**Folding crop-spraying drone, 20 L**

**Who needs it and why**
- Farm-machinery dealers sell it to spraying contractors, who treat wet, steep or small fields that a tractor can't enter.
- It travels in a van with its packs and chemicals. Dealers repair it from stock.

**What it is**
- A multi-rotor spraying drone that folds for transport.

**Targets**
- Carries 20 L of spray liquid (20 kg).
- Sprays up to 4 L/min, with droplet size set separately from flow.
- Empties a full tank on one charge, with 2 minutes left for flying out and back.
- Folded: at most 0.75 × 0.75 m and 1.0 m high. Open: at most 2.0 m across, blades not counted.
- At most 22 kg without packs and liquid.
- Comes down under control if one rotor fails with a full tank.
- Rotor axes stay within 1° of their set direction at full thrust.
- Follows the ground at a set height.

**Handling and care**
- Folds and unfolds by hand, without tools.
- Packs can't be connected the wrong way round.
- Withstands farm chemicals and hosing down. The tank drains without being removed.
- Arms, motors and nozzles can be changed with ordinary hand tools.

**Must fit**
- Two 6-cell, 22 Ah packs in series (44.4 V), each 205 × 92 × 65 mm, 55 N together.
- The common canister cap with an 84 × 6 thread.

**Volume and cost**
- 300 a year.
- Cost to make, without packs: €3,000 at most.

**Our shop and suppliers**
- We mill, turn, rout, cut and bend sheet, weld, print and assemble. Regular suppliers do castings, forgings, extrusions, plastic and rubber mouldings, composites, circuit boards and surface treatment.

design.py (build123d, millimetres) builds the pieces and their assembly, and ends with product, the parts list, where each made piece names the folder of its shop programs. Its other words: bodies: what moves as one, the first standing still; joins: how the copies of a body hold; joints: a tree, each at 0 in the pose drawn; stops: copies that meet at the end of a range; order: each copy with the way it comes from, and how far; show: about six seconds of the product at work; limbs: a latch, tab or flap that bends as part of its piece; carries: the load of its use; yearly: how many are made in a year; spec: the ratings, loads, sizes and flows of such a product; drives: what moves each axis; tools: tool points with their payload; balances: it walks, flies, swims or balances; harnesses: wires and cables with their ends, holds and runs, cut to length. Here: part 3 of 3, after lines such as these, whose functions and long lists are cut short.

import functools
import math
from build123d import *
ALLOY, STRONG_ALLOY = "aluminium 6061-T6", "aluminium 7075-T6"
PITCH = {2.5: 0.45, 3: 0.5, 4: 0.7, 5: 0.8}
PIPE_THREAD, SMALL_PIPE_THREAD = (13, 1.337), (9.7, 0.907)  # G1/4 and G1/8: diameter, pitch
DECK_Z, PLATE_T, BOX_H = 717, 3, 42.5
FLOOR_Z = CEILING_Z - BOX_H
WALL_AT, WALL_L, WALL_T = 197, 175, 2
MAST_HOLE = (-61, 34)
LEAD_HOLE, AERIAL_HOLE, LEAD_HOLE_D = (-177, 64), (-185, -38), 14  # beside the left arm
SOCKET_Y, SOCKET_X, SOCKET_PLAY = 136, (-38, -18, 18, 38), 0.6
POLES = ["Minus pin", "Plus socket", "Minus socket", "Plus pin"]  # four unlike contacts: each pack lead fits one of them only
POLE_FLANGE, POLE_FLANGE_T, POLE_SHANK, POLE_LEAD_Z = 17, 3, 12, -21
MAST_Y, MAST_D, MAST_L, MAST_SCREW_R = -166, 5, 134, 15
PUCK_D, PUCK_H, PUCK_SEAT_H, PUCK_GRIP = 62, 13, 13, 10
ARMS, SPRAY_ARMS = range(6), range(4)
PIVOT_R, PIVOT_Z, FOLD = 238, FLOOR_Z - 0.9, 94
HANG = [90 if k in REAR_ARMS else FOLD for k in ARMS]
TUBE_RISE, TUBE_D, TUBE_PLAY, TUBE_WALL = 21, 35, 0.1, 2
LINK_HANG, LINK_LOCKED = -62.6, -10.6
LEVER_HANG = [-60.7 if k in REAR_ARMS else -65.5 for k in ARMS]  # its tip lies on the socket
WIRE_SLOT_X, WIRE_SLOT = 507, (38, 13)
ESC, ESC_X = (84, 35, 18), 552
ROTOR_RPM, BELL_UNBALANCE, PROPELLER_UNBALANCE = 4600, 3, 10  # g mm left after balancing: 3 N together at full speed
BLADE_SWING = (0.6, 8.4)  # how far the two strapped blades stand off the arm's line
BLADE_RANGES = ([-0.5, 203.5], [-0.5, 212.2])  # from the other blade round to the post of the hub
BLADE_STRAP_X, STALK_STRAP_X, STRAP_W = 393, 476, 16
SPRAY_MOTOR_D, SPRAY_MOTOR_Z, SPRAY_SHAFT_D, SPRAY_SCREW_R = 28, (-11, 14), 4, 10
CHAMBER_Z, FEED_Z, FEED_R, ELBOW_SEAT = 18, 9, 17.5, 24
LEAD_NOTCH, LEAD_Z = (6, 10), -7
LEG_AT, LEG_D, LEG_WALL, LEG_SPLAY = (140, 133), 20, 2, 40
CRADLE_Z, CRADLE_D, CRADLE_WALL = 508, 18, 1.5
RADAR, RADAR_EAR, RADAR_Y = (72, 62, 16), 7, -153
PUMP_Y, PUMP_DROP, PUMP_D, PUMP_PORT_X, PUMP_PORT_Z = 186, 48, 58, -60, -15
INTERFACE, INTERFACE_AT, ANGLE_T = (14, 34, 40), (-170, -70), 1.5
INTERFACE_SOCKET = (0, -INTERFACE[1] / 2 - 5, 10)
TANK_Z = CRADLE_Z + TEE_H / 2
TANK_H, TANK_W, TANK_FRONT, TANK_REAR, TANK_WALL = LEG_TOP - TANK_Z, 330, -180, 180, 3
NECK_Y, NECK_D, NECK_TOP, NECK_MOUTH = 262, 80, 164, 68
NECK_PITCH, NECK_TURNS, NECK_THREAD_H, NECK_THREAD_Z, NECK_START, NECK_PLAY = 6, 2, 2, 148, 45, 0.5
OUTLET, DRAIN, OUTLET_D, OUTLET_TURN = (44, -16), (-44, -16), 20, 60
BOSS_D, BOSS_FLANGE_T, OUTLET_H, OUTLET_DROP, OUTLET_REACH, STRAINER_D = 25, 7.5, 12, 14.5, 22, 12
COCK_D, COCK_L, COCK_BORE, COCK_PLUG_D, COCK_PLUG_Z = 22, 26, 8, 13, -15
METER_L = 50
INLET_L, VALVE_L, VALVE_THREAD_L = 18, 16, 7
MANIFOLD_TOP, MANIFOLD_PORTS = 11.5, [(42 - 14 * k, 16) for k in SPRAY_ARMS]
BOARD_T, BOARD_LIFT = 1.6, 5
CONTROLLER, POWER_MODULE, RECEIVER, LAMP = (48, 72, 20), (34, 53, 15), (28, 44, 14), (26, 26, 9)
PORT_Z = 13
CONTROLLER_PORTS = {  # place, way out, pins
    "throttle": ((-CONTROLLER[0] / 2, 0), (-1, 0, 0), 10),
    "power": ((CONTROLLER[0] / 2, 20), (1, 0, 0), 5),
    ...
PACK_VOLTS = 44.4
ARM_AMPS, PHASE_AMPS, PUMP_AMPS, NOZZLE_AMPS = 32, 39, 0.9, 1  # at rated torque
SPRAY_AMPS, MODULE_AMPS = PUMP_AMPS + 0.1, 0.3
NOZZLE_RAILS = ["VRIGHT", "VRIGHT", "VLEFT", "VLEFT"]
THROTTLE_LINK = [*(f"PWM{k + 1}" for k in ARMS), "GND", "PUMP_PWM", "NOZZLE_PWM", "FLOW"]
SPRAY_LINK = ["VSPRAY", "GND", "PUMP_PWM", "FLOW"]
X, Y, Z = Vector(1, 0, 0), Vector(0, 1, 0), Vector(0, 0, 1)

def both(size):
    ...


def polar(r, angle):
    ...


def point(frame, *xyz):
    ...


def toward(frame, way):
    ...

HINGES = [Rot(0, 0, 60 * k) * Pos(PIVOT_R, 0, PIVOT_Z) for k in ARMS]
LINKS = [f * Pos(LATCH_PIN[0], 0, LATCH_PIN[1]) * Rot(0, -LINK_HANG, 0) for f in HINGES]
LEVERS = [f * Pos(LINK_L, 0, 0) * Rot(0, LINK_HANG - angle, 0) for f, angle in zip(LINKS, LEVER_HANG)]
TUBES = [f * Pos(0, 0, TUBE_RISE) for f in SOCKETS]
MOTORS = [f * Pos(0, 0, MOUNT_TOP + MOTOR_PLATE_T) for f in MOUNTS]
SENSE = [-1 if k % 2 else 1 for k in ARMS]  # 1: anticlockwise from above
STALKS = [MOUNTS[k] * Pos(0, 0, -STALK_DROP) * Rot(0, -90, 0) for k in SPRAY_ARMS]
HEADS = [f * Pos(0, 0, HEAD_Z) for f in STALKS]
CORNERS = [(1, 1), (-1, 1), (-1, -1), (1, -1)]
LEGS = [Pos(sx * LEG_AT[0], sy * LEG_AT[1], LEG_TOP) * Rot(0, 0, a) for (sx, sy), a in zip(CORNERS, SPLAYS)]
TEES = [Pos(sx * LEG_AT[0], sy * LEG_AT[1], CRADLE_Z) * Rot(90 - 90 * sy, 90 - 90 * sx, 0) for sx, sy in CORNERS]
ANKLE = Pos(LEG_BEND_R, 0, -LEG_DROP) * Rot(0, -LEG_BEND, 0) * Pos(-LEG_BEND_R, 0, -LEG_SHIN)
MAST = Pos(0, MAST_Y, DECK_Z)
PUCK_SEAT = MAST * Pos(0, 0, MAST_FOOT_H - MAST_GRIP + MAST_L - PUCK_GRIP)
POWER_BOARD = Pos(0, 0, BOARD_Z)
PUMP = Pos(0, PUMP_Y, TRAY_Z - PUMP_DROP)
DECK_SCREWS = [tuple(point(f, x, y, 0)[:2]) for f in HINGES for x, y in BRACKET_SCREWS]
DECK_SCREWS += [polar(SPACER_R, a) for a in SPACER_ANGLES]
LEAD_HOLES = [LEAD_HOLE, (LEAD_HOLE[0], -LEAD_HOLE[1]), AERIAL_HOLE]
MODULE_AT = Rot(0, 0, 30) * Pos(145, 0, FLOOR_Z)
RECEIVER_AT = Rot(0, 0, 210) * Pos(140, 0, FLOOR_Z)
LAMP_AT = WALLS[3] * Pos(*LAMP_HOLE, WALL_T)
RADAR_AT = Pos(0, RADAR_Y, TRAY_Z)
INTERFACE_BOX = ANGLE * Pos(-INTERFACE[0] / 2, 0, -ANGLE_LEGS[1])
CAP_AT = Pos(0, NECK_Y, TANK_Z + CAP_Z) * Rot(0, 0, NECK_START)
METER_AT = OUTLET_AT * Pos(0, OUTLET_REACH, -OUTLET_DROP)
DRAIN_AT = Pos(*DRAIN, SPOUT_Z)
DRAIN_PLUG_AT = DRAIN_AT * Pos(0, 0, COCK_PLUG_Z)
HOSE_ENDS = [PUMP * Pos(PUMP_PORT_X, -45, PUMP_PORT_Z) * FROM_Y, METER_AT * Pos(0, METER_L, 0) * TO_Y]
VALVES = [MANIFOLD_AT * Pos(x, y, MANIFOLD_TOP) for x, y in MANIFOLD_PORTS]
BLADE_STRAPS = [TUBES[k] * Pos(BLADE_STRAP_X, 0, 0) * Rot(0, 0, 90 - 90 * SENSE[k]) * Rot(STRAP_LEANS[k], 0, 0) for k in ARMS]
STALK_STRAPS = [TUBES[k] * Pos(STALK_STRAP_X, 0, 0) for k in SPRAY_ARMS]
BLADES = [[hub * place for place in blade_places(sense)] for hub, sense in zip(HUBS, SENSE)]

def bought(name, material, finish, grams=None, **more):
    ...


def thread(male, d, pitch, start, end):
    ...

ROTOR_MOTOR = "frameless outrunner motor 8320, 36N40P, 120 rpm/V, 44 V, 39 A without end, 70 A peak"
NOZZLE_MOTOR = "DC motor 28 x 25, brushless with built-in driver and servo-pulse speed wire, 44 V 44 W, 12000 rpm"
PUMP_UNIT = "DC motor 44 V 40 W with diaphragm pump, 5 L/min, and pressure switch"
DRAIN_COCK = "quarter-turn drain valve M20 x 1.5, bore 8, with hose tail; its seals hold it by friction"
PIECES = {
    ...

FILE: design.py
    "Terrain radar": bought("terrain radar 24 GHz, 5 V 1.5 W", "PC", "#3a4048 plastic", 95),
    "Radar interface": bought("CAN interface module 5 V 0.3 W", "ASA", "black plastic", 25),
    "Speed controller": bought("potted brushless speed controller 80 A, 6 to 12 cells", ALLOY, "#55595f anodised aluminium", 92),
    "Motor stator": bought(ROTOR_MOTOR, "electrical steel M270-35A", "copper", 365),
    "Magnet ring": bought(ROTOR_MOTOR, "mild steel S235", "zinc steel", 105),
    "Nozzle motor": bought(NOZZLE_MOTOR, "steel DC01", "zinc steel", 40, threads=[
        thread(False, 2.5, PITCH[2.5], (x, 0, SPRAY_MOTOR_Z[1]), (x, 0, SPRAY_MOTOR_Z[1] - 5.5)) for x in both(2 * SPRAY_SCREW_R)]),
    "Nozzle rotor": bought(NOZZLE_MOTOR, "stainless steel 304", "stainless steel", 22),
    "Shaft seal": bought("shaft lip seal 4 x 8 x 3", "rubber FKM", "black rubber"),
    "Nozzle elbow": bought("push-in elbow M5 for 6 mm hose", "acetal (POM)", "black plastic", 6,
        threads=[thread(True, 5, PITCH[5], (0, 0, 0), (0, 4, 0))]),
    "Pump motor": bought(PUMP_UNIT, "steel DC01", "black paint", 300),
    "Pump rotor": bought(PUMP_UNIT, "steel C45", "steel", 150),
    "Pump head": bought(PUMP_UNIT, "PP", "#e4e2d2 plastic", 130, threads=[
        thread(False, *PIPE_THREAD, *[(PUMP_PORT_X, side * y, PUMP_PORT_Z) for y in (45, 35)]) for side in (-1, 1)]),
    "Inlet fitting": bought("push-in hose fitting G1/4, 12 mm", "acetal (POM)", "black plastic",
        threads=[thread(True, *PIPE_THREAD, (0, 0, 0), (0, 0, -8))]),
    "Manifold": bought("swivel manifold G1/4 for four hose fittings G1/8", "acetal (POM)", "black plastic", 24, threads=[
        thread(True, *PIPE_THREAD, (0, 0, 0), (0, -8, 0)),
        *[thread(False, *SMALL_PIPE_THREAD, (x, y, MANIFOLD_TOP), (x, y, MANIFOLD_TOP - VALVE_THREAD_L)) for x, y in MANIFOLD_PORTS]]),
    "Drip valve": bought("push-in fitting G1/8, 6 mm, with check valve that opens at 0.3 bar", "acetal (POM)", "black plastic", 4,
        threads=[thread(True, *SMALL_PIPE_THREAD, (0, 0, 0), (0, 0, -VALVE_THREAD_L))]),
    "Outlet boss": bought("spin-weld fitting M20 x 1.5", "HDPE", "white plastic",
        threads=[thread(False, OUTLET_D, 1.5, (0, 0, -BOSS_FLANGE_T), (0, 0, TANK_WALL))]),
    "Drain cock": bought(DRAIN_COCK, "PP", "black plastic", threads=[thread(True, OUTLET_D, 1.5, (0, 0, 0), (0, 0, OUTLET_H))]),
    "Drain plug": bought(DRAIN_COCK, "PP", "black plastic"),
    "Tank outlet": bought("swivel elbow M20 x 1.5, G1/4", "PP", "black plastic", 16, threads=[
        thread(True, OUTLET_D, 1.5, (0, 0, 0), (0, 0, OUTLET_H)), thread(False, STRAINER_D, 1, (0, 0, OUTLET_H), (0, 0, OUTLET_H - 10)),
        thread(False, *PIPE_THREAD, *[(0, y, -OUTLET_DROP) for y in (OUTLET_REACH, OUTLET_REACH - 10)])]),
    "Outlet gasket": bought("flat gasket 20 x 32 x 2.5", "rubber EPDM", "black rubber"),
    "Strainer": bought("finger strainer M12 x 1, 50 mesh", "PP", "white plastic", 3,
        threads=[thread(True, STRAINER_D, 1, (0, 0, 0), (0, 0, -8))]),
    "Flow meter": bought("turbine flow meter G1/4, 0.3 to 6 L/min, 5 V", "acetal (POM)", "black plastic",
        35, threads=[thread(True, *PIPE_THREAD, (0, 0, 0), (0, -8, 0)), thread(False, *PIPE_THREAD, (0, METER_L, 0), (0, METER_L - 10, 0))]),
    "Filler cap": bought("canister screw cap, thread 84 x 6", "PP", "white plastic"),
    "Vent plug": bought("push-in tank vent, duckbill and umbrella valve: 20 L/min of air in at 10 mbar, out at 40 mbar", "silicone", "white rubber"),
}

# ---------------------------------------------------------------- bodies, joints and order

UP, DOWN = [0, 0, 1], [0, 0, -1]
LINK_UP, LINK_END, LEVER_ENDS = 140, 175.4, (-164, 66.5)  # the lever's ends are measured from its link
ARM_STRAPS = ["Side strap-1", "Blade strap-1", "Blade strap-2", "Side strap-2", "Blade strap-3", "Blade strap-4"]
STRAP_ROOT, BLADE_STRAP_OPEN, STALK_STRAP_OPEN = 10, 130, 15


def copies(name, count, first=0):
    return [f"{name}-{first + i + 1}" for i in range(count)]


def of(k, *names, each=1):
    """The copies of these pieces on arm (or leg) k."""
    return [copy for name in names for copy in copies(name, each, k * each)]


def put(names, way, travel, frame=Pos()):
    return {"put": names, "from": toward(frame, way), "travel": travel}


def joint(name, base, moves, frame, axis, **more):
    return {"name": name, "type": "hinge", "on": base, "moves": moves, "at": point(frame, 0, 0, 0), "axis": toward(frame, axis), **more}


bodies, joints, limbs, joins, stops, drives = {"frame": ["Bottom plate-1"]}, [], [], [], [], []


def peel(strap, frame, side, roots, angle, after):
    """The two ends of a strap peel apart. Returns the joint values that open it."""
    ends = [
        {
            "name": f"{strap.lower().replace('-', ' ')}{tip}", "of": strap, "range": [0, angle], "after": after,
            "box": list(zip(both(STRAP_W + 2), sorted((0, 90 * way)), sorted((side * STRAP_ROOT, side * 120)))),
            "at": point(frame, 0, way * root, side * STRAP_ROOT), "axis": toward(frame, -way * side * X),
        }
        for tip, way, root in zip("ab", (1, -1), roots)
    ]
    limbs.extend(ends)
    return {**after, **{limb["name"]: angle for limb in ends}}


def add_arm(k):
    """One arm with its latch, motor and propeller. Returns the steps that build it on the bench."""
    n, hand, tube = k + 1, "CCW" if SENSE[k] > 0 else "CW", TUBES[k]
    blades, mounts = of(k // 2, f"Blade {hand}", each=2), of(k, "Motor mount", each=2)
    outer, inner = of(k, "Bearing outer ring", each=2), of(k, "Bearing inner ring", each=2)
    washers, cross, waves = of(k, "Blade washer", each=4), of(k, "Cross screw", each=2), of(k, "Wave washer", each=2)
    folds, swings = [HANG[k] - FOLD, HANG[k]], [angle + LINK_HANG - LEVER_HANG[k] for angle in LEVER_ENDS]
    bodies[f"arm {n}"] = [
        *of(k, "Arm socket", "Pivot screw", "Pivot nut", "Arm tube", "Tube plug", "Tape band", "Speed controller"),
        *of(k, "Motor plate", "Motor base", "Motor stator"), ARM_STRAPS[k], *cross, *outer,
        *mounts, *of(k, "Mount clamp screw", "Locating screw", each=2),
        *of(k, "Socket clamp screw", each=3), *of(k, "Plate screw", "Motor screw", each=4),
    ]
    bodies[f"link {n}"] = of(k, "Latch link")
    bodies[f"lever {n}"] = of(k, "Latch lever", "Lever screw", "Lever nut") + waves
    bodies[f"rotor {n}"] = [
        *of(k, "Motor bell", "Motor shaft", "Circlip", "Bearing spring", "Magnet ring", "Propeller hub", "Hub plate"),
        *inner, *washers, *of(k, "Hub screw", "Blade screw", "Blade nut", "Blade bush", each=2),
    ]
    raised = peel(ARM_STRAPS[k], BLADE_STRAPS[k], 1, (32, 17.5), BLADE_STRAP_OPEN, {f"link {n}": LINK_UP, f"fold {n}": HANG[k]})
    joints.extend([
        # The link swings free only while the latch is open; shut, the lever's nose holds it past dead centre
        joint(f"link {n}", "frame", f"link {n}", LINKS[k], -Y, range=[0, LINK_END], holds_by="hand"),
        joint(f"lever {n}", f"link {n}", f"lever {n}", LEVERS[k], -Y, range=swings, after={f"link {n}": LINK_UP},
              holds_by=[waves[0], f"Latch link-{n}"]),
        joint(f"fold {n}", "frame", f"arm {n}", HINGES[k], -Y, range=folds, after={f"link {n}": LINK_UP}, lifted=True,
              holds_by=of(k, "Latch lever", "Arm socket")),  # the latch holds it open; folded, it stands on the ground
        joint(f"rotor {n}", f"arm {n}", f"rotor {n}", MOTORS[k], SENSE[k] * Z, after=raised),
    ])
    for side, blade, place, washer, way, ends in zip("ab", blades, BLADES[k], washers[:2][::SENSE[k]], (1, -1), BLADE_RANGES):
        bodies[f"blade {n}{side}"] = [blade]
        joints.append(joint(f"blade {n}{side}", f"rotor {n}", f"blade {n}{side}", place, way * SENSE[k] * Z,
            range=ends, after=raised, holds_by=[washer, blade]))
    stops.extend({"joint": f"fold {n}", "at": at, "between": of(k, "Arm socket", "Hinge bracket")} for at in folds)
    drives.append({"joint": f"rotor {n}", "by": of(k, "Motor stator", "Magnet ring"), "rated": 3.1,
        "peak": 5.5, "speed": ROTOR_RPM * 6, "brake": False})
    joins.extend([
        [*of(k, "Arm tube", "Arm socket"), "clamp"], *[[f"Arm tube-{n}", mount, "clamp"] for mount in mounts],
        [*of(k, "Tube plug", "Arm tube"), "press"], [*of(k, "Tape band", "Arm tube"), "glue"],
        [ARM_STRAPS[k], f"Arm tube-{n}", "tie"],  # wrapped and closed by its hooks and loops
        [*of(k, "Speed controller", "Motor plate"), "glue"],  # double-sided thermal tape
        [*of(k, "Motor stator", "Motor base"), "glue"],
        [*of(k, "Magnet ring", "Motor bell"), "glue"], [*of(k, "Motor shaft", "Motor bell"), "press"],
        *[[ring_, f"Motor base-{n}", "press"] for ring_ in outer],
        *[[ring_, f"Motor shaft-{n}", "glue"] for ring_ in inner],  # medium-strength retaining compound keeps them from creeping
    ])
    # Bell and propeller are each balanced as a group before they are fitted, as their balancing sheets say
    bell = [{"put": of(k, "Motor bell")}, put(of(k, "Magnet ring"), -Z, 30, tube), put(of(k, "Motor shaft"), Z, 50, tube)]
    motor = [
        {"put": of(k, "Motor base")},
        put([outer[0], inner[0]], -Z, 20, tube), put([outer[1], inner[1]], Z, 20, tube), put(of(k, "Motor stator"), Z, 40, tube),
        put(of(k, "Bearing spring"), Z, 15, tube),
        {"group": f"bell {n}", "steps": bell}, put([f"@bell {n}"], Z, 50, tube), put(of(k, "Circlip"), -Z, 10, tube),
        put(of(k, "Motor plate"), -Z, 10, tube), put(of(k, "Motor screw", each=4), -Z, 20, tube), put(of(k, "Speed controller"), -Z, 20, tube),
    ]
    propeller = [
        {"put": of(k, "Propeller hub")}, put(of(k, "Blade screw", each=2), -Z, 30, tube), put(washers[:2], Z, 20, tube),
        put(of(k, "Blade bush", each=2), Z, 20, tube), put(blades[:1], Z, 40, tube), put(blades[1:], Z, 40, tube),
        put(washers[2:], Z, 12, tube), put(of(k, "Hub plate"), Z, 12, tube), put(of(k, "Blade nut", each=2), Z, 12, tube),
    ]
    return [
        {"put": of(k, "Arm tube")},
        put(of(k, "Arm socket"), -X, 80, tube), put(cross[:1], Y, 10, tube), put(cross[1:], -Y, 10, tube),
        put(of(k, "Socket clamp screw", each=3), Y, 30, tube), {"put": of(k, "Tape band"), "in_place": "wound"},
        put(mounts + of(k, "Stalk clamp") * (k in SPRAY_ARMS), X, 110, tube), put(of(k, "Locating screw", each=2), -Y, 15, tube),
        put(of(k, "Mount clamp screw", each=2), -Z, 40, tube), put(of(k, "Tube plug"), X, 20, tube),
        {"group": f"motor {n}", "steps": motor}, put([f"@motor {n}"], Z, 20, tube), put(of(k, "Plate screw", each=4), Z, 60, tube),
        {"group": f"propeller {n}", "steps": propeller}, put([f"@propeller {n}"], Z, 20, tube), put(of(k, "Hub screw", each=2), Z, 35, tube),
        *(add_nozzle(k) if k in SPRAY_ARMS else []),
    ]


def add_nozzle(k):
    """The folding stalk and the spinning nozzle under one motor, with their steps."""
    n, head, tube = k + 1, HEADS[k], TUBES[k]
    disc, washers = of(k // 2, "Red disc" if k % 2 else "Purple disc"), of(k, "Stalk washer", each=2)
    bodies[f"arm {n}"] += [
        *of(k, "Stalk clamp", "Stalk clamp screw", "Stalk fork", "Stalk screw", "Stalk nut", "Stalk strap"),
        *washers, *of(k, "Fork screw", each=4),
    ]
    bodies[f"stalk {n}"] = [
        *of(k, "Stalk knuckle", "Stalk tube", "Nozzle cap", "Nozzle housing", "Nozzle motor", "Shaft seal", "Nozzle elbow", "Lead bush"),
        *of(k, "Nozzle screw", "Nozzle motor screw", "Sealing washer", each=2),
    ]
    bodies[f"disc {n}"] = [*of(k, "Nozzle rotor", "Disc set screw", "Disc clip"), *disc]
    free = peel(f"Stalk strap-{n}", STALK_STRAPS[k], -1, (17.4, 17.4), STALK_STRAP_OPEN, {f"link {n}": LINK_UP, f"fold {n}": HANG[k]})
    joints.extend([
        joint(f"stalk {n}", f"arm {n}", f"stalk {n}", STALKS[k], -Y, range=[0, 90], after=free, holds_by=[washers[0], f"Stalk knuckle-{n}"]),
        joint(f"disc {n}", f"stalk {n}", f"disc {n}", head, SENSE[k] * Z),
    ])
    stops.extend({"joint": f"stalk {n}", "at": at, "between": of(k, "Stalk knuckle", "Stalk fork")} for at in (0, 90))
    drives.append({"joint": f"disc {n}", "by": of(k, "Nozzle motor", "Nozzle rotor"), "rated": 0.026,
        "peak": 0.04, "speed": 12000 * 6, "brake": False})
    joins.extend([
        [*of(k, "Arm tube", "Stalk clamp"), "clamp"],
        [*of(k, "Stalk knuckle", "Stalk tube"), "glue"], [*of(k, "Stalk tube", "Nozzle cap"), "glue"],
        [*of(k, "Shaft seal", "Nozzle housing"), "press"], [*of(k, "Lead bush", "Nozzle cap"), "press"],
        [*of(k, "Stalk strap", "Arm tube"), "tie"],  # wrapped and closed by its hooks and loops
    ])
    nozzle = [
        {"put": of(k, "Nozzle housing")},
        put(of(k, "Nozzle motor", "Nozzle rotor"), -Z, 60, head),
        put(of(k, "Sealing washer", each=2), Z, 40, head), put(of(k, "Nozzle motor screw", each=2), Z, 50, head),
        put(of(k, "Shaft seal"), Z, 40, head), put(disc, Z, 35, head), put(of(k, "Disc set screw"), Y, 30, head),
        put(of(k, "Disc clip"), -X, 10, head), put(of(k, "Lead bush"), Y, 15, head),
        put(of(k, "Nozzle elbow"), -Y, 15, head), put(of(k, "Nozzle cap"), -Z, 20, head), put(of(k, "Nozzle screw", each=2), -Z, 45, head),
        put(of(k, "Stalk tube"), -Z, 25, head), put(of(k, "Stalk knuckle"), -Z, 30, head),
    ]
    return [
        put(of(k, "Stalk clamp screw"), -Z, 40, tube), put(of(k, "Stalk fork"), -Z, 10, tube), put(of(k, "Fork screw", each=4), -Z, 50, tube),
        {"group": f"nozzle {n}", "steps": nozzle}, put([f"@nozzle {n}"], -Z, 40, tube), put(washers, -Z, 20, tube),
        put(of(k, "Stalk screw"), Y, 35, tube), put(of(k, "Stalk nut"), -Y, 15, tube),
    ]

def hang_arm(k):
    n, frame = k + 1, HINGES[k]
    return [
        {"group": f"arm {n}", "steps": add_arm(k)}, {"put": [f"@arm {n}"], "path": [[0, 0, -15], [150 * v for v in toward(frame, X)]]},
        put(of(k, "Pivot screw"), Y, 55, frame), put(of(k, "Pivot nut"), -Y, 12, frame),
    ]


def fit_latch(k):
    n, frame = k + 1, HINGES[k]
    latch = [
        {"put": of(k, "Latch link")}, put(of(k, "Latch lever"), -Z, 20, LEVERS[k]), put(of(k, "Wave washer", each=2), -Z, 15, LEVERS[k]),
        put(of(k, "Lever nut"), -Y, 12, frame), put(of(k, "Lever screw"), Y, 45, frame),
    ]
    return [
        {"group": f"latch {n}", "steps": latch}, put([f"@latch {n}"], (1, 0, 1), 50, frame),
        put(of(k, "Link screw"), -Y, 55, frame), put(of(k, "Link nut"), Y, 12, frame),
    ]


def add_gear(side, name, load):
    """Two legs on their cradle tube, with the plate that hangs under it and what that carries."""
    tube, steps = f"Cradle tube-{side + 1}", []
    for k, outward in ((2 * side, CORNERS[2 * side][0] * X), (2 * side + 1, CORNERS[2 * side + 1][0] * X)):
        joins.extend([
            [*of(k, "Leg", "Tee clamp"), "clamp"], [*of(k, "Foot", "Leg"), "press"],
            [tube, *of(k, "Hanger"), "clamp"], [tube, *of(k, "Tank cushion"), "press"],
        ])
        steps += [
            put(of(k, "Hanger"), outward, 100), put(of(k, "Tank cushion"), outward, 90), put(of(k, "Tee clamp"), outward, 35),
            put(of(k, "Cradle screw"), Y, 35, TEES[k]), put(of(k, "Cradle nut"), -Y, 12, TEES[k]),
            put(of(k, "Leg"), DOWN, 180), put(of(k, "Foot"), -Z, 25, LEGS[k] * ANKLE),
        ]
    steps += [{"group": f"{name}' tray", "steps": load}, put([f"@{name}' tray"], DOWN, 30),
        put(of(side, "Hanger screw", "Hanger clamp screw", each=2), DOWN, 35)]
    return [{"group": name, "steps": [{"put": [tube]}, *steps]}, put([f"@{name}"], DOWN, 260)]


radar_steps = [{"put": ["Radar plate-1"]}, put(["Terrain radar-1"], DOWN, 20), put(copies("Radar screw", 4), DOWN, 30),
    put(copies("Radar nut", 4), UP, 12)]
pump_steps = [
    {"put": ["Pump plate-1"]}, put(["Pump motor-1", "Pump rotor-1", "Pump head-1"], DOWN, 30), put(copies("Pump screw", 4), DOWN, 70),
    put(copies("Pump nut", 4), UP, 12), put(["Manifold-1"], Y, 20), put(copies("Drip valve", 4), UP, 12), put(["Inlet fitting-1"], -Y, 20),
]
outlet_steps = [{"put": ["Tank outlet-1"]}, put(["Outlet gasket-1"], UP, 15), put(["Strainer-1"], UP, 15)]
drain_steps = [{"put": ["Drain cock-1", "Drain plug-1"]}, put(["Outlet gasket-2"], UP, 15)]
tank_steps = [
    {"put": ["Tank-1"]}, put(copies("Outlet boss", 2), DOWN, 15), {"group": "drain", "steps": drain_steps}, put(["@drain"], DOWN, 20),
    {"group": "outlet", "steps": outlet_steps}, put(["@outlet"], DOWN, 45),
    put(["Flow meter-1"], Y, 20, METER_AT), put(["Inlet fitting-2"], Y, 20, METER_AT),
]
deck_steps = [
    {"put": ["Top plate-1"]}, put(copies("Seat nut", 6), DOWN, 10),
    put(["Mast foot-1"], UP, 10), put(copies("Mast screw", 4), UP, 40), put(copies("Deck nut", 4), DOWN, 12),
    put(["Mast rod-1"], UP, 25), put(["Puck seat-1"], UP, 15), put(copies("Mast set screw", 2), Y, 20),
]
hatch_steps = [{"put": ["Battery seat-1"]}, put(["Hatch lid-1"], DOWN, 10), {"put": copies("Battery strap", 2), "in_place": "threaded"}]
order = [
    {"put": ["Bottom plate-1"]}, put(copies("Leg socket", 4), DOWN, 10), put(copies("Leg socket screw", 16), UP, 15),
    put(copies("Hinge bracket", 6) + copies("Spacer", 4), UP, 20), put(copies("Belly screw", len(DECK_SCREWS)), DOWN, 50),
    put(["Interface bracket-1"], DOWN, 10), put(copies("Interface screw", 2), DOWN, 60), put(copies("Interface nut", 2), UP, 12),
    put(["Radar interface-1"], -X, 30), put(copies("Floor grommet", len(LEAD_HOLES)), UP, 10),
    put(["Socket carrier-1"], UP, 50), put(copies("Carrier screw", 4), DOWN, 15), put([f"{pole}-1" for pole in POLES], UP, 30),
    put(copies("Board screw", 8), DOWN, 20), put(copies("Board spacer", 8), UP, 20),
    put(["Distribution board-1", "Spray board-1"], UP, 60), put(copies("Board nut", 8), UP, 20),
    put(["Flight controller-1", "Power module-1", "Receiver-1"], UP, 60),
    put(["Front wall-1", "Rear wall-1", *copies("Side wall", 4)], UP, 60), put(["Wall grommet-1"], -Y, 15), put(["Status lamp-1"], Y, 20),
    put(copies("Tank pad", 2), DOWN, 10), {"group": "tank", "steps": tank_steps}, put(["@tank"], DOWN, 100),
    *add_gear(0, "rear legs", pump_steps), *add_gear(1, "front legs", radar_steps),
    *[put(of(k, "Side stay"), X, 30, TEES[k]) for k in range(2)], *[put(of(k, "Tee clamp screw"), Y, 25, TEES[k]) for k in range(4)],
    *[put(of(k, "Leg screw"), X, 15, LEGS[k]) for k in range(4)],
    *[step for k in ARMS for step in hang_arm(k)],
    {"group": "deck", "steps": deck_steps}, put(["@deck"], UP, 60), put(copies("Deck screw", len(DECK_SCREWS)), UP, 20),
    put(["Satellite puck-1"], UP, 10),
    {"group": "hatch", "steps": hatch_steps}, put(["@hatch"], UP, 30), put(copies("Seat screw", 6), UP, 20),
    *[step for k in ARMS for step in fit_latch(k)],
    {"group": "cap", "steps": [{"put": ["Filler cap-1"]}, put(["Cap gasket-1"], DOWN, 25), put(["Vent plug-1"], UP, 10)]},
    {**put(["@cap"], UP, 20), "lead": NECK_PITCH, "at": point(CAP_AT, 0, 0, 0)},
    {"put": ARM_STRAPS + copies("Stalk strap", 4), "in_place": "wound"},
]

bodies.update({"pump rotor": ["Pump rotor-1"], "drain plug": ["Drain plug-1"], "cap": ["Filler cap-1", "Cap gasket-1", "Vent plug-1"]})
joints += [
    joint("pump", "frame", "pump rotor", PUMP, X),
    joint("drain", "frame", "drain plug", DRAIN_PLUG_AT, X, range=[0, 90], holds_by=["Drain cock-1", "Drain plug-1"]),
    joint("cap", "frame", "cap", CAP_AT, Z, type="screw", range=[0, 1260], pitch=NECK_PITCH, comes_out=True),
]
drives.append({"joint": "pump", "by": ["Pump motor-1", "Pump rotor-1"], "rated": 0.08, "peak": 0.25, "speed": 3000 * 6, "brake": False})
joins += [
    *[[boss, "Tank-1", "weld"] for boss in copies("Outlet boss", 2)],  # spun in by friction
    ["Hatch lid-1", "Battery seat-1", "glue"], *[[nut, "Top plate-1", "press"] for nut in copies("Seat nut", 6)],
    *[[pad, "Bottom plate-1", "glue"] for pad in copies("Tank pad", 2)],
    ["Vent plug-1", "Filler cap-1", "snap"], ["Cap gasket-1", "Filler cap-1", "press"],
    # These six sit on double-sided foam tape and peel off for service
    ["Satellite puck-1", "Puck seat-1", "glue"], ["Flight controller-1", "Distribution board-1", "glue"],
    ["Power module-1", "Bottom plate-1", "glue"], ["Receiver-1", "Bottom plate-1", "glue"],
    ["Status lamp-1", "Rear wall-1", "glue"], ["Radar interface-1", "Interface bracket-1", "glue"],
]

# ---------------------------------------------------------------- wiring and hoses
# VBAT   44.4 V, 197 A   two 6-cell packs in series at the deck's four keyed contacts, then the pack leads and the distribution board.
#                        Hover takes 140 A, rated torque 197 A, and ten seconds of full thrust 425 A, which warms the leads by 4 K.
#                        There is no stop button: the radio disarms the motors, and a pulled pack plug cuts everything.
#                        A fuse could drop the aircraft, so this rail has none: each speed controller limits its own
#                        current, and the flight controller lands when the power module reports low packs.
#                        Surges are clamped at 83 V, and what lies behind bears 100 V. The branch fuses break 1500 A.
#   rotor motors         one 80 A speed controller each, on its arm loom (XT90, AWG10, throttle pair) and three AWG10 phase leads
# VSPRAY 44.4 V, 1 A     behind a 2.5 A fuse and the spray link
#   pump                 speed controller of the spray board, which reads the flight controller's servo pulses; on the pump loom
# VRIGHT 44.4 V, 2 A     and VLEFT, each behind a 3.15 A fuse
#   nozzle motors        two on each, with drivers of their own; supply and speed pulses go by the arm looms
# +5V    5 V, 3 A        power module, behind a 2 A fuse; it feeds the flight controller, and that its sensors
#   puck, radar          the controller's two CAN ports, on the mast cable and the radar cables
#   receiver, lamp       a port of the controller each, on their own leads
#   flow meter           5 V converter of the spray board, on the pump loom; its pulses reach the controller by the two links

POWER, SPRAYER, FLOOR = "Distribution board-1", "Spray board-1", "Bottom plate-1"
CAN = [("+5V", "red"), ("CAN_H", "yellow"), ("CAN_L", "green"), ("GND", "black")]
COLOURS = ["brown", "red", "orange", "yellow", "green", "blue", "black", "violet", "grey", "white"]
BOX = Pos(0, 0, FLOOR_Z)
HOSE_D, LEAD_D = 6, 3.2


def end(copy, by, frame, at, out, row=None, **more):
    return {"on": copy, "by": by, "at": point(frame, *at), "out": toward(frame, out), **({"row": toward(frame, row)} if row else {}), **more}


def port(name):
    at, out, pins = CONTROLLER_PORTS[name]
    return end("Flight controller-1", f"JST GH {pins}", POWER_BOARD, (*at, BOARD_T + PORT_Z), out, Vector(out).cross(Z), keyed="printed sleeve")


def tie(copy, frame, at, along, **more):
    return {"tie": copy, "at": point(frame, *at), "along": toward(frame, along), **more}


def tape(copy, frame, at, along, by="tape"):
    return {"by": by, "on": copy, "at": point(frame, *at), "along": toward(frame, along)}


def led(frame, *places):
    return [point(frame, *p) for p in places]


def lead(name, after, a, b, run, holds=None, cover=None, **carries):
    """A harness from one end to one other."""
    run = {"via": ["a", *run, "b"], **({"cover": cover} if cover else {})}
    return {"name": name, "after": after, "ends": {"a": a, "b": b}, "holds": holds or {}, "runs": [run], **carries}


def pin_to_pin(size, *wires):
    return [[net, f"a.{n}", f"b.{n}", f"{size} {colour}", amps] for n, (net, colour, amps) in enumerate(wires, 1)]


def four_core(cores, amps):
    cores = [[net, str(n), str(n), colour, amps] for n, (net, colour) in enumerate(cores, 1)]
    return [{"kind": "4x0.14 black flex cable, twisted", "d": LEAD_D, "from": "a", "to": "b", "cores": cores}]


def arm_looms(k):
    """Supply and throttle through hinge and tube, on to the nozzle where there is one; and the motor's phase leads."""
    n, tube, esc, hung = k + 1, TUBES[k], f"Speed controller-{k + 1}", f"Pivot nut-{k + 1}"
    pins = {name: point(tube, ESC_X, y, z) for name, y, z in (("1", -2.9, 25.5), ("2", 2.9, 25.5), ("3", -0.8, 30), ("4", 0.8, 30))}
    loom = {
        "name": f"Arm loom {n}", "after": f"Stalk nut-{n}" if k in SPRAY_ARMS else f"Plate screw-{4 * n}",
        "ends": {
            "supply": {"board": POWER, "ref": f"J1{n}", "after": hung},
            "signal": {"board": POWER, "ref": f"J2{n}", "after": hung},
            "esc": end(esc, "solder", tube, (ESC_X, 0, 26), -X, Y, pins=pins),
        },
        "holds": {
            "split": {"at": point(HINGES[k], -82, 0, 17), "along": toward(HINGES[k], X)},
            "cheek": tie(f"Hinge bracket-{n}", HINGES[k], (-38, -8.5, TUBE_RISE), X, after=hung),
            "slot": tie(f"Tape band-{n}", tube, (WIRE_SLOT_X + 23, 0, 23.6), X),
        },
        "runs": [
            ["supply", 43, "split"], ["signal", 75, "split"], ["split", 46, "cheek"],
            {"via": ["cheek", 606, *led(HINGES[k], (-7, 0, 19), (13, 0, 10)),
                *led(tube, (8, 0, -2), (250, 0, 0), (470, 0, 3), (WIRE_SLOT_X, 0, 18)), "slot"],
             "cover": "sleeve"},
            {"via": ["slot", 21, "esc"], "cover": "sleeve"},
        ],
        "wires": [
            ["GND", "supply.1", "esc.1", "AWG10 silicone black", ARM_AMPS], ["VBAT", "supply.2", "esc.2", "AWG10 silicone red", ARM_AMPS],
            [f"PWM{n}", "signal.1", "esc.3", "AWG26 silicone white", 0.01], ["GND", "signal.2", "esc.4", "AWG26 silicone black", 0.01],
        ],
    }
    phases = lead(
        f"Phase leads {n}", f"Plate screw-{4 * n}", end(f"Motor stator-{n}", "lead", MOTORS[k], (-42, 0, 4.2), -X, Y, pitch=5.5),
        end(esc, "bullet", tube, (ESC_X, -13, 31), -X, Z, pitch=6, amps=90, mm2=6),  # gold bullets with solder cups
        [132, *led(tube, (535, -3, 58), (502, -10, 44), (520, -14, 30))],
        wires=pin_to_pin("AWG10 silicone", *[(phase, "black", PHASE_AMPS) for phase in "UVW"]),
    )
    if k not in SPRAY_ARMS:
        return [loom, phases]
    stalk = f"Stalk tube-{n}"
    cores = [(NOZZLE_RAILS[k], "red", NOZZLE_AMPS), ("GND", "black", NOZZLE_AMPS), ("NOZZLE_PWM", "white", 0.01)]
    inline = lambda out, mate: end(stalk, "JST SM 3", STALKS[k], (0, 12, 85), out, X, mates=mate, fitted_in_place=True)
    loom["ends"]["nozzle"] = inline(-Z, f"Nozzle lead {n}.a")
    loom["holds"]["stalk"] = tie(stalk, STALKS[k], (0, 9.9, 45), Z)
    loom["runs"] += [
        {"via": ["slot", 180, *led(tube, (545, 14, 19), (555, 24, -5), (572, 23, -28), (596, 20, -46), (588, 13, -58)), "stalk"],
            "cover": "sleeve"},
        {"via": ["stalk", 29, "nozzle"], "cover": "sleeve"},
    ]
    loom["wires"] += [[net, f"signal.{i + 2}", f"nozzle.{i}", f"AWG24 silicone {colour}", amps] for i, (net, colour, amps) in enumerate(cores, 1)]
    nozzle = lead(
        f"Nozzle lead {n}", f"Stalk nut-{n}", inline(Z, f"Arm loom {n}.nozzle"),
        end(f"Nozzle motor-{n}", "lead", HEADS[k], (0, SPRAY_MOTOR_D / 2, LEAD_Z), Y, X, pitch=1.4),
        [27, "head", 68, *led(HEADS[k], (0, 20, -32), (0, 31, -15), (0, 24, LEAD_Z))], {"head": tie(stalk, STALKS[k], (0, 9.9, 124), Z)},
        cover="sleeve", wires=pin_to_pin("AWG24 silicone", *cores),
    )
    return [loom, phases, nozzle]


def spray_hose(k):
    """From the manifold up a rear leg, over to the arm beside its hinge, down the arm and in a loop to the nozzle."""
    n, tube, right, lateral = k + 1, TUBES[k], 1 if k < 2 else -1, k in (0, 3)
    beside = lambda x, angle: (x, *polar((TUBE_D + HOSE_D) / 2 + 0.6, angle))
    on_leg = (LEG_D + HOSE_D) / 2 + 0.2
    foot = (LEG_AT[0] + on_leg, LEG_AT[1], 570) if lateral else (LEG_AT[0], LEG_AT[1] + on_leg, 550)
    rise = [(100, 185, 490), (152, 158, 510)] if lateral else [(95, 190, 503), (132, 160, 511)]
    arch = [(165, 132, 620), (200, 95, 648), (238, 42, 635)] if lateral else [(141, 155, 620), (143, 185, 645), (146, 208, 620)]
    handed = lambda places: [[right * x, y, z] for x, y, z in places]
    holds = {
        "leg": tie(f"Leg-{1 if right > 0 else 2}", Pos(), handed([foot])[0], Z),
        "root": tie(f"Arm tube-{n}", tube, beside(90, 180 * (k % 2)), X),
        "upper": tie(f"Arm tube-{n}", tube, beside(195, 55), X),
        "middle": tie(f"Arm tube-{n}", tube, beside(300, 55), X),
        "lower": tie(f"Arm tube-{n}", tube, beside(410, 55), X),
        "tape": tie(f"Tape band-{n}", tube, beside(505, -60), (1, -0.3, -0.2)),
    }
    start = [192 + 30 * lateral]
    if right > 0:  # these two cross under the filler
        holds["filler"] = tape("Tank-1", Pos(0, 0, TANK_Z), (40, 222 + 14 * lateral, -HOSE_D / 2 - 0.2), (1, -0.4, 0))
        start = [114, "filler", 165 + 40 * lateral]
    run = [
        *start, *handed(rise), "leg", 265 if lateral else 215, *handed(arch), "root",
        116 if k % 2 else 108, *led(tube, beside(140, 118 if k % 2 else 28)), "upper", 105.5, "middle", 110.5, "lower",
        107, *led(tube, (462, 23, 2)), "tape", 278, *led(tube, (555, -14, -30), (588, -32, -55), (565, -40, -84), (500, -35, -66)),
    ]
    return lead(
        f"Spray hose {n}", "Pivot nut-6", end(f"Drip valve-{n}", "fitting", VALVES[k], (0, 0, VALVE_L), Z),
        end(f"Nozzle elbow-{n}", "fitting", HEADS[k], (0, -ELBOW_SEAT - 9, FEED_Z - 16), -Z), run, holds,
        cables=[{"kind": "clear PU hose 6x4", "d": HOSE_D, "from": "a", "to": "b"}],
    )


def pack_socket(n, out):
    return end(f"{POLES[n]}-1", "solder", Pos(SOCKET_X[n], SOCKET_Y, DECK_Z + POLE_LEAD_Z), tuple(POLE_SHANK / 2 * out), out)


PACK_AMPS = len(ARMS) * ARM_AMPS + len(SPRAY_ARMS) * NOZZLE_AMPS + SPRAY_AMPS + MODULE_AMPS
ON_FLOOR = LEAD_D / 2 + 0.1
AT_MAST = polar((MAST_D + LEAD_D) / 2 + 0.1, 210)
harnesses = [
    *[loom for k in ARMS for loom in arm_looms(k)],
    *[spray_hose(k) for k in SPRAY_ARMS],
    lead("Suction hose", "Leg screw-4", end("Inlet fitting-2", "fitting", HOSE_ENDS[1], (0, 0, INLET_L), Z),
         end("Inlet fitting-1", "fitting", HOSE_ENDS[0], (0, 0, INLET_L), Z), [112],
         cables=[{"kind": "clear PU hose 12x8", "d": 12, "from": "a", "to": "b"}]),
    lead("Plus lead", "Board nut-8", {"board": POWER, "ref": "J1", "out": [0.1, 0.7, 0.7]}, pack_socket(3, -Y), [88, *led(BOX, (24, 90, 27))],
         wires=pin_to_pin("50 mm2 silicone", ("VBAT", "red", PACK_AMPS))),
    lead("Minus lead", "Board nut-8", {"board": POWER, "ref": "J2", "out": [-0.1, 0.7, 0.7]}, pack_socket(0, -Y), [88, *led(BOX, (-24, 90, 27))],
         wires=pin_to_pin("50 mm2 silicone", ("GND", "black", PACK_AMPS))),
    lead("Series link", "Plus pin-1", pack_socket(1, X), pack_socket(2, -X), [22],
        wires=pin_to_pin("50 mm2 silicone", ("VMID", "blue", PACK_AMPS))),
    lead("Throttle link", "Flight controller-1", {"board": POWER, "ref": "J3"}, port("throttle"), [45, *led(BOX, (-50, 0, 28))],
         wires=pin_to_pin("AWG28 silicone", *zip(THROTTLE_LINK, COLOURS, [0.01] * 10))),
    lead("Spray link", "Board nut-8", {"board": POWER, "ref": "J4"}, {"board": SPRAYER, "ref": "J1"}, [60, *led(BOX, (*polar(97, 150), 34))],
         wires=pin_to_pin("AWG22 silicone", *zip(SPRAY_LINK, ["red", "black", "violet", "white"], [SPRAY_AMPS, SPRAY_AMPS, 0.01, 0.01]))),
    lead("Module supply", "Power module-1", {"board": POWER, "ref": "J5"},
        end("Power module-1", "lead", MODULE_AT, (-POWER_MODULE[0] / 2, 8, 7), -X, Y),
         [65, *led(BOX, (*polar(90, 31), 27))], wires=pin_to_pin("AWG22 silicone", ("VPMU", "red", MODULE_AMPS), ("GND", "black", MODULE_AMPS))),
    lead("Controller supply", "Power module-1", port("power"), end("Power module-1", "lead", MODULE_AT, (-POWER_MODULE[0] / 2, -16, 7), -X, Y),
         [105, *led(BOX, (72, 26, 19))],
         wires=pin_to_pin("AWG26 silicone", *[("+5V", "red", 0.8)] * 2, ("VSENSE", "white", 0.01), *[("GND", "black", 0.8)] * 2)),
    lead("Receiver lead", "Receiver-1", port("receiver"), end("Receiver-1", "lead", RECEIVER_AT, (-RECEIVER[0] / 2, 0, 7), -X, Y),
         [104, *led(BOX, (-55, -20, 21), (-82, -33, 20))],
         wires=pin_to_pin("AWG26 silicone", ("+5V", "red", 0.2), ("SBUS", "white", 0.01), ("GND", "black", 0.2))),
    lead("Aerial", "Receiver-1", end("Receiver-1", "U.FL", RECEIVER_AT, (5, -18, RECEIVER[2]), Z, X, exit=toward(RECEIVER_AT, (1, -1, 0))),
         {"by": "open", "at": point(BOX, AERIAL_HOLE[0] + 5, AERIAL_HOLE[1], -55), "out": UP}, [59, *led(BOX, (-170, -42, 16)), "grommet", 55],
         {"grommet": tape("Floor grommet-3", BOX, (AERIAL_HOLE[0] + 5, AERIAL_HOLE[1], -1), -Z, "glue")},
         cables=[{"kind": "black coax", "d": 1.1, "from": "a", "to": "b"}]),
    lead("Lamp cable", "Status lamp-1", port("lamp"), end("Status lamp-1", "lead", LAMP_AT, (0, 0, 0), -Z, X), [105, "floor", 70],
         {"floor": tape(FLOOR, BOX, (0, SOCKET_Y, ON_FLOOR), Y)},
         cables=four_core([("+5V", "white"), ("R", "red"), ("G", "green"), ("B", "blue")], 0.1)),
    lead("Mast cable", "Wall grommet-1", port("puck"), end("Satellite puck-1", "lead", PUCK_SEAT, (*polar(20, 210), PUCK_SEAT_H), -Z, X),
         [100, *led(BOX, (-17, -76, 19)), "floor", 262,
          *led(BOX, (-58, -180, 31), (MAST_HOLE[0], -WALL_AT, MAST_HOLE[1]), (-59, -218, 24), (-38, -222, 11), (-18, -218, 38), (-8, -185, 68)),
          "low", 65, "high", 36],
         {"floor": tape(FLOOR, BOX, (-25, -125, ON_FLOOR), (-0.3, -1, 0)),
          "low": tie("Mast rod-1", MAST, (*AT_MAST, 49), Z, after="Satellite puck-1"),
          "high": tie("Mast rod-1", MAST, (*AT_MAST, 114), Z, after="Satellite puck-1")}, cables=four_core(CAN, 0.1)),
    lead("Interface cable", "Receiver-1", port("radar"), end("Radar interface-1", "lead", INTERFACE_BOX, (0, 6, INTERFACE[2]), Z, X),
         [118, *led(BOX, (-35, -56, 22), (-75, -60, 20)), "top", 79, *led(BOX, (-162, -64, 15))],
         {"top": tape("Receiver-1", BOX, (-118, -65, RECEIVER[2] + ON_FLOOR), -X)}, cables=four_core(CAN, 0.4)),
    lead("Radar cable", "Leg screw-4", end("Radar interface-1", "M8 4", INTERFACE_BOX, INTERFACE_SOCKET, -Y, X),
         end("Terrain radar-1", "lead", RADAR_AT, (-12, -RADAR[1] / 2 - 8, -7), -Y, X),
         [87, [-168, -141, 615], "leg", 92, [-135, -156, 522], "tank", 122, [-58, -192, 502], [-32, -212, 484]],
         {"leg": tie("Leg-3", LEGS[2], (LEG_D / 2 + ON_FLOOR, 0, -100), -Z),
          "tank": tape("Tank-1", Pos(0, 0, TANK_Z), (-95, TANK_FRONT + 15, -ON_FLOOR), (1, -0.4, 0))}, cables=four_core(CAN, 0.3)),
    {
        "name": "Pump loom", "after": "Leg screw-4",
        "ends": {
            "drive": {"board": SPRAYER, "ref": "J2"}, "count": {"board": SPRAYER, "ref": "J3"},
            "pump": end("Pump motor-1", "lead", PUMP, (-15, -PUMP_D / 2, 0), -Y, X),
            "meter": end("Flow meter-1", "lead", METER_AT, (13, 24, 0), X, Y),
        },
        "holds": {
            "grommet": tape("Floor grommet-1", BOX, (LEAD_HOLE[0] + 3, LEAD_HOLE[1], -1), -Z, "glue"),
            "tank": tape("Tank-1", Pos(0, 0, TANK_Z), (-TANK_W / 2 - 2.4, 85, 45), (0, 0.3, -1)),
            "leg": tie("Leg-2", Pos(-LEG_AT[0], LEG_AT[1], CRADLE_Z), (0, -LEG_D / 2 - 2.4, -35), -Z),
        },
        "runs": [
            ["drive", 70, *led(BOX, (-152, 70, 36)), "grommet"], ["count", 60, *led(BOX, (-160, 63, 28)), "grommet"],
            {"via": ["grommet", 110, "tank", 122, [-165, 105, 508], "leg"], "cover": "sleeve"},
            {"via": ["leg", 162, [-115, 118, 447], [-35, 128, 445], "pump"], "cover": "sleeve"},
            {"via": ["leg", 255, [-128, 108, 432], [-60, 85, 432], [10, 60, 410], "meter"], "cover": "sleeve"},
        ],
        "wires": [
            ["VSPRAY", "drive.1", "pump.1", "AWG20 silicone red", PUMP_AMPS], ["PUMP", "drive.2", "pump.2", "AWG20 silicone black", PUMP_AMPS],
            *[[net, f"count.{n}", f"meter.{n}", f"AWG26 silicone {colour}", 0.02]
              for n, (net, colour) in enumerate([("+5V", "red"), ("GND", "black"), ("FLOW", "yellow")], 1)],
        ],
    },
]



def every(name, value, arms=ARMS):
    return {name.format(k + 1): value for k in arms}


def toggle(link, lever):
    """Joint values at which link and lever stand at these angles above level."""
    return {**every("link {}", link - LINK_HANG), **{f"lever {k + 1}": lever - link + LINK_HANG - LEVER_HANG[k] for k in ARMS}}


show = [
    {"move": every("link {}", LINK_UP), "seconds": 0.5},
    {"move": {**{f"fold {k + 1}": HANG[k] for k in ARMS}, **toggle(70, 125)}, "seconds": 1.5},
    {"move": toggle(16, 78), "seconds": 0.3},
    {"move": toggle(4.4, 40), "seconds": 0.2},
    {"move": toggle(LINK_LOCKED, 0), "seconds": 0.3},
    {"move": {limb["name"]: limb["range"][1] for limb in limbs}, "seconds": 0.4},
    {"move": {**every("blade {}a", 90 - BLADE_SWING[0]), **every("blade {}b", 90 + BLADE_SWING[1]),
        **every("stalk {}", 90, SPRAY_ARMS)}, "seconds": 1},
    {"move": {**every("rotor {}", 1440), **every("disc {}", 2880, SPRAY_ARMS), "pump": 1440}, "seconds": 2.5, "steady": True},
]

product = {
    "name": "Six-rotor folding crop sprayer, 20 L",
    "yearly": 300,
    "pieces": PIECES,
    "bodies": bodies,
    "joins": joins,
    "joints": joints,
    "stops": stops,
    "limbs": limbs,
    "drives": drives,
    "tools": [{"on": "Tank-1", "at": [0, 0, TANK_Z + TANK_H / 2], "payload_kg": 20}],
    "balances": True,  # it flies
    "harnesses": harnesses,
    "order": order,
    "show": show,
    "carries": [{"on": ["Tank-1"], "newtons": 200}, {"on": ["Battery seat-1"], "newtons": 55}],
    "spec": {
        "grams": 20000, "volts": PACK_VOLTS, "watts": 6200,  # without packs and liquid; in loaded hover
        "loads": [
            {"in": "Tank-1", "bar": 0.05},  # vented: only the liquid's own head, at 2 g
            {"joint": "fold 1", "newton_metres": 95},  # a rotor's full thrust
        ],
        "flows": [
            {"of": "water", "bar": 0, "in": [0, NECK_Y, TANK_Z + NECK_TOP - 10], "out": point(HOSE_ENDS[1], 0, 0, INLET_L - 2), "bore": 6},
            {"of": "water", "bar": 0, "in": point(DRAIN_AT, 0, 0, OUTLET_H - 2), "out": point(DRAIN_AT, 0, 0, -COCK_L - 8),
                "open": {"drain": 90}, "shut": {"drain": 0}, "bore": 6},
            {"of": "water", "bar": 3, "in": point(HOSE_ENDS[0], 0, 0, INLET_L - 2),
                "out": point(VALVES[0], 0, 0, VALVE_L - 2), "bore": 3},
            {"of": "water", "bar": 0, "in": point(HEADS[0], 0, -ELBOW_SEAT - 9, FEED_Z - 14),
                "out": point(HEADS[0], 0, -FEED_R, CHAMBER_Z - 1), "bore": 2},
        ],
    },
}
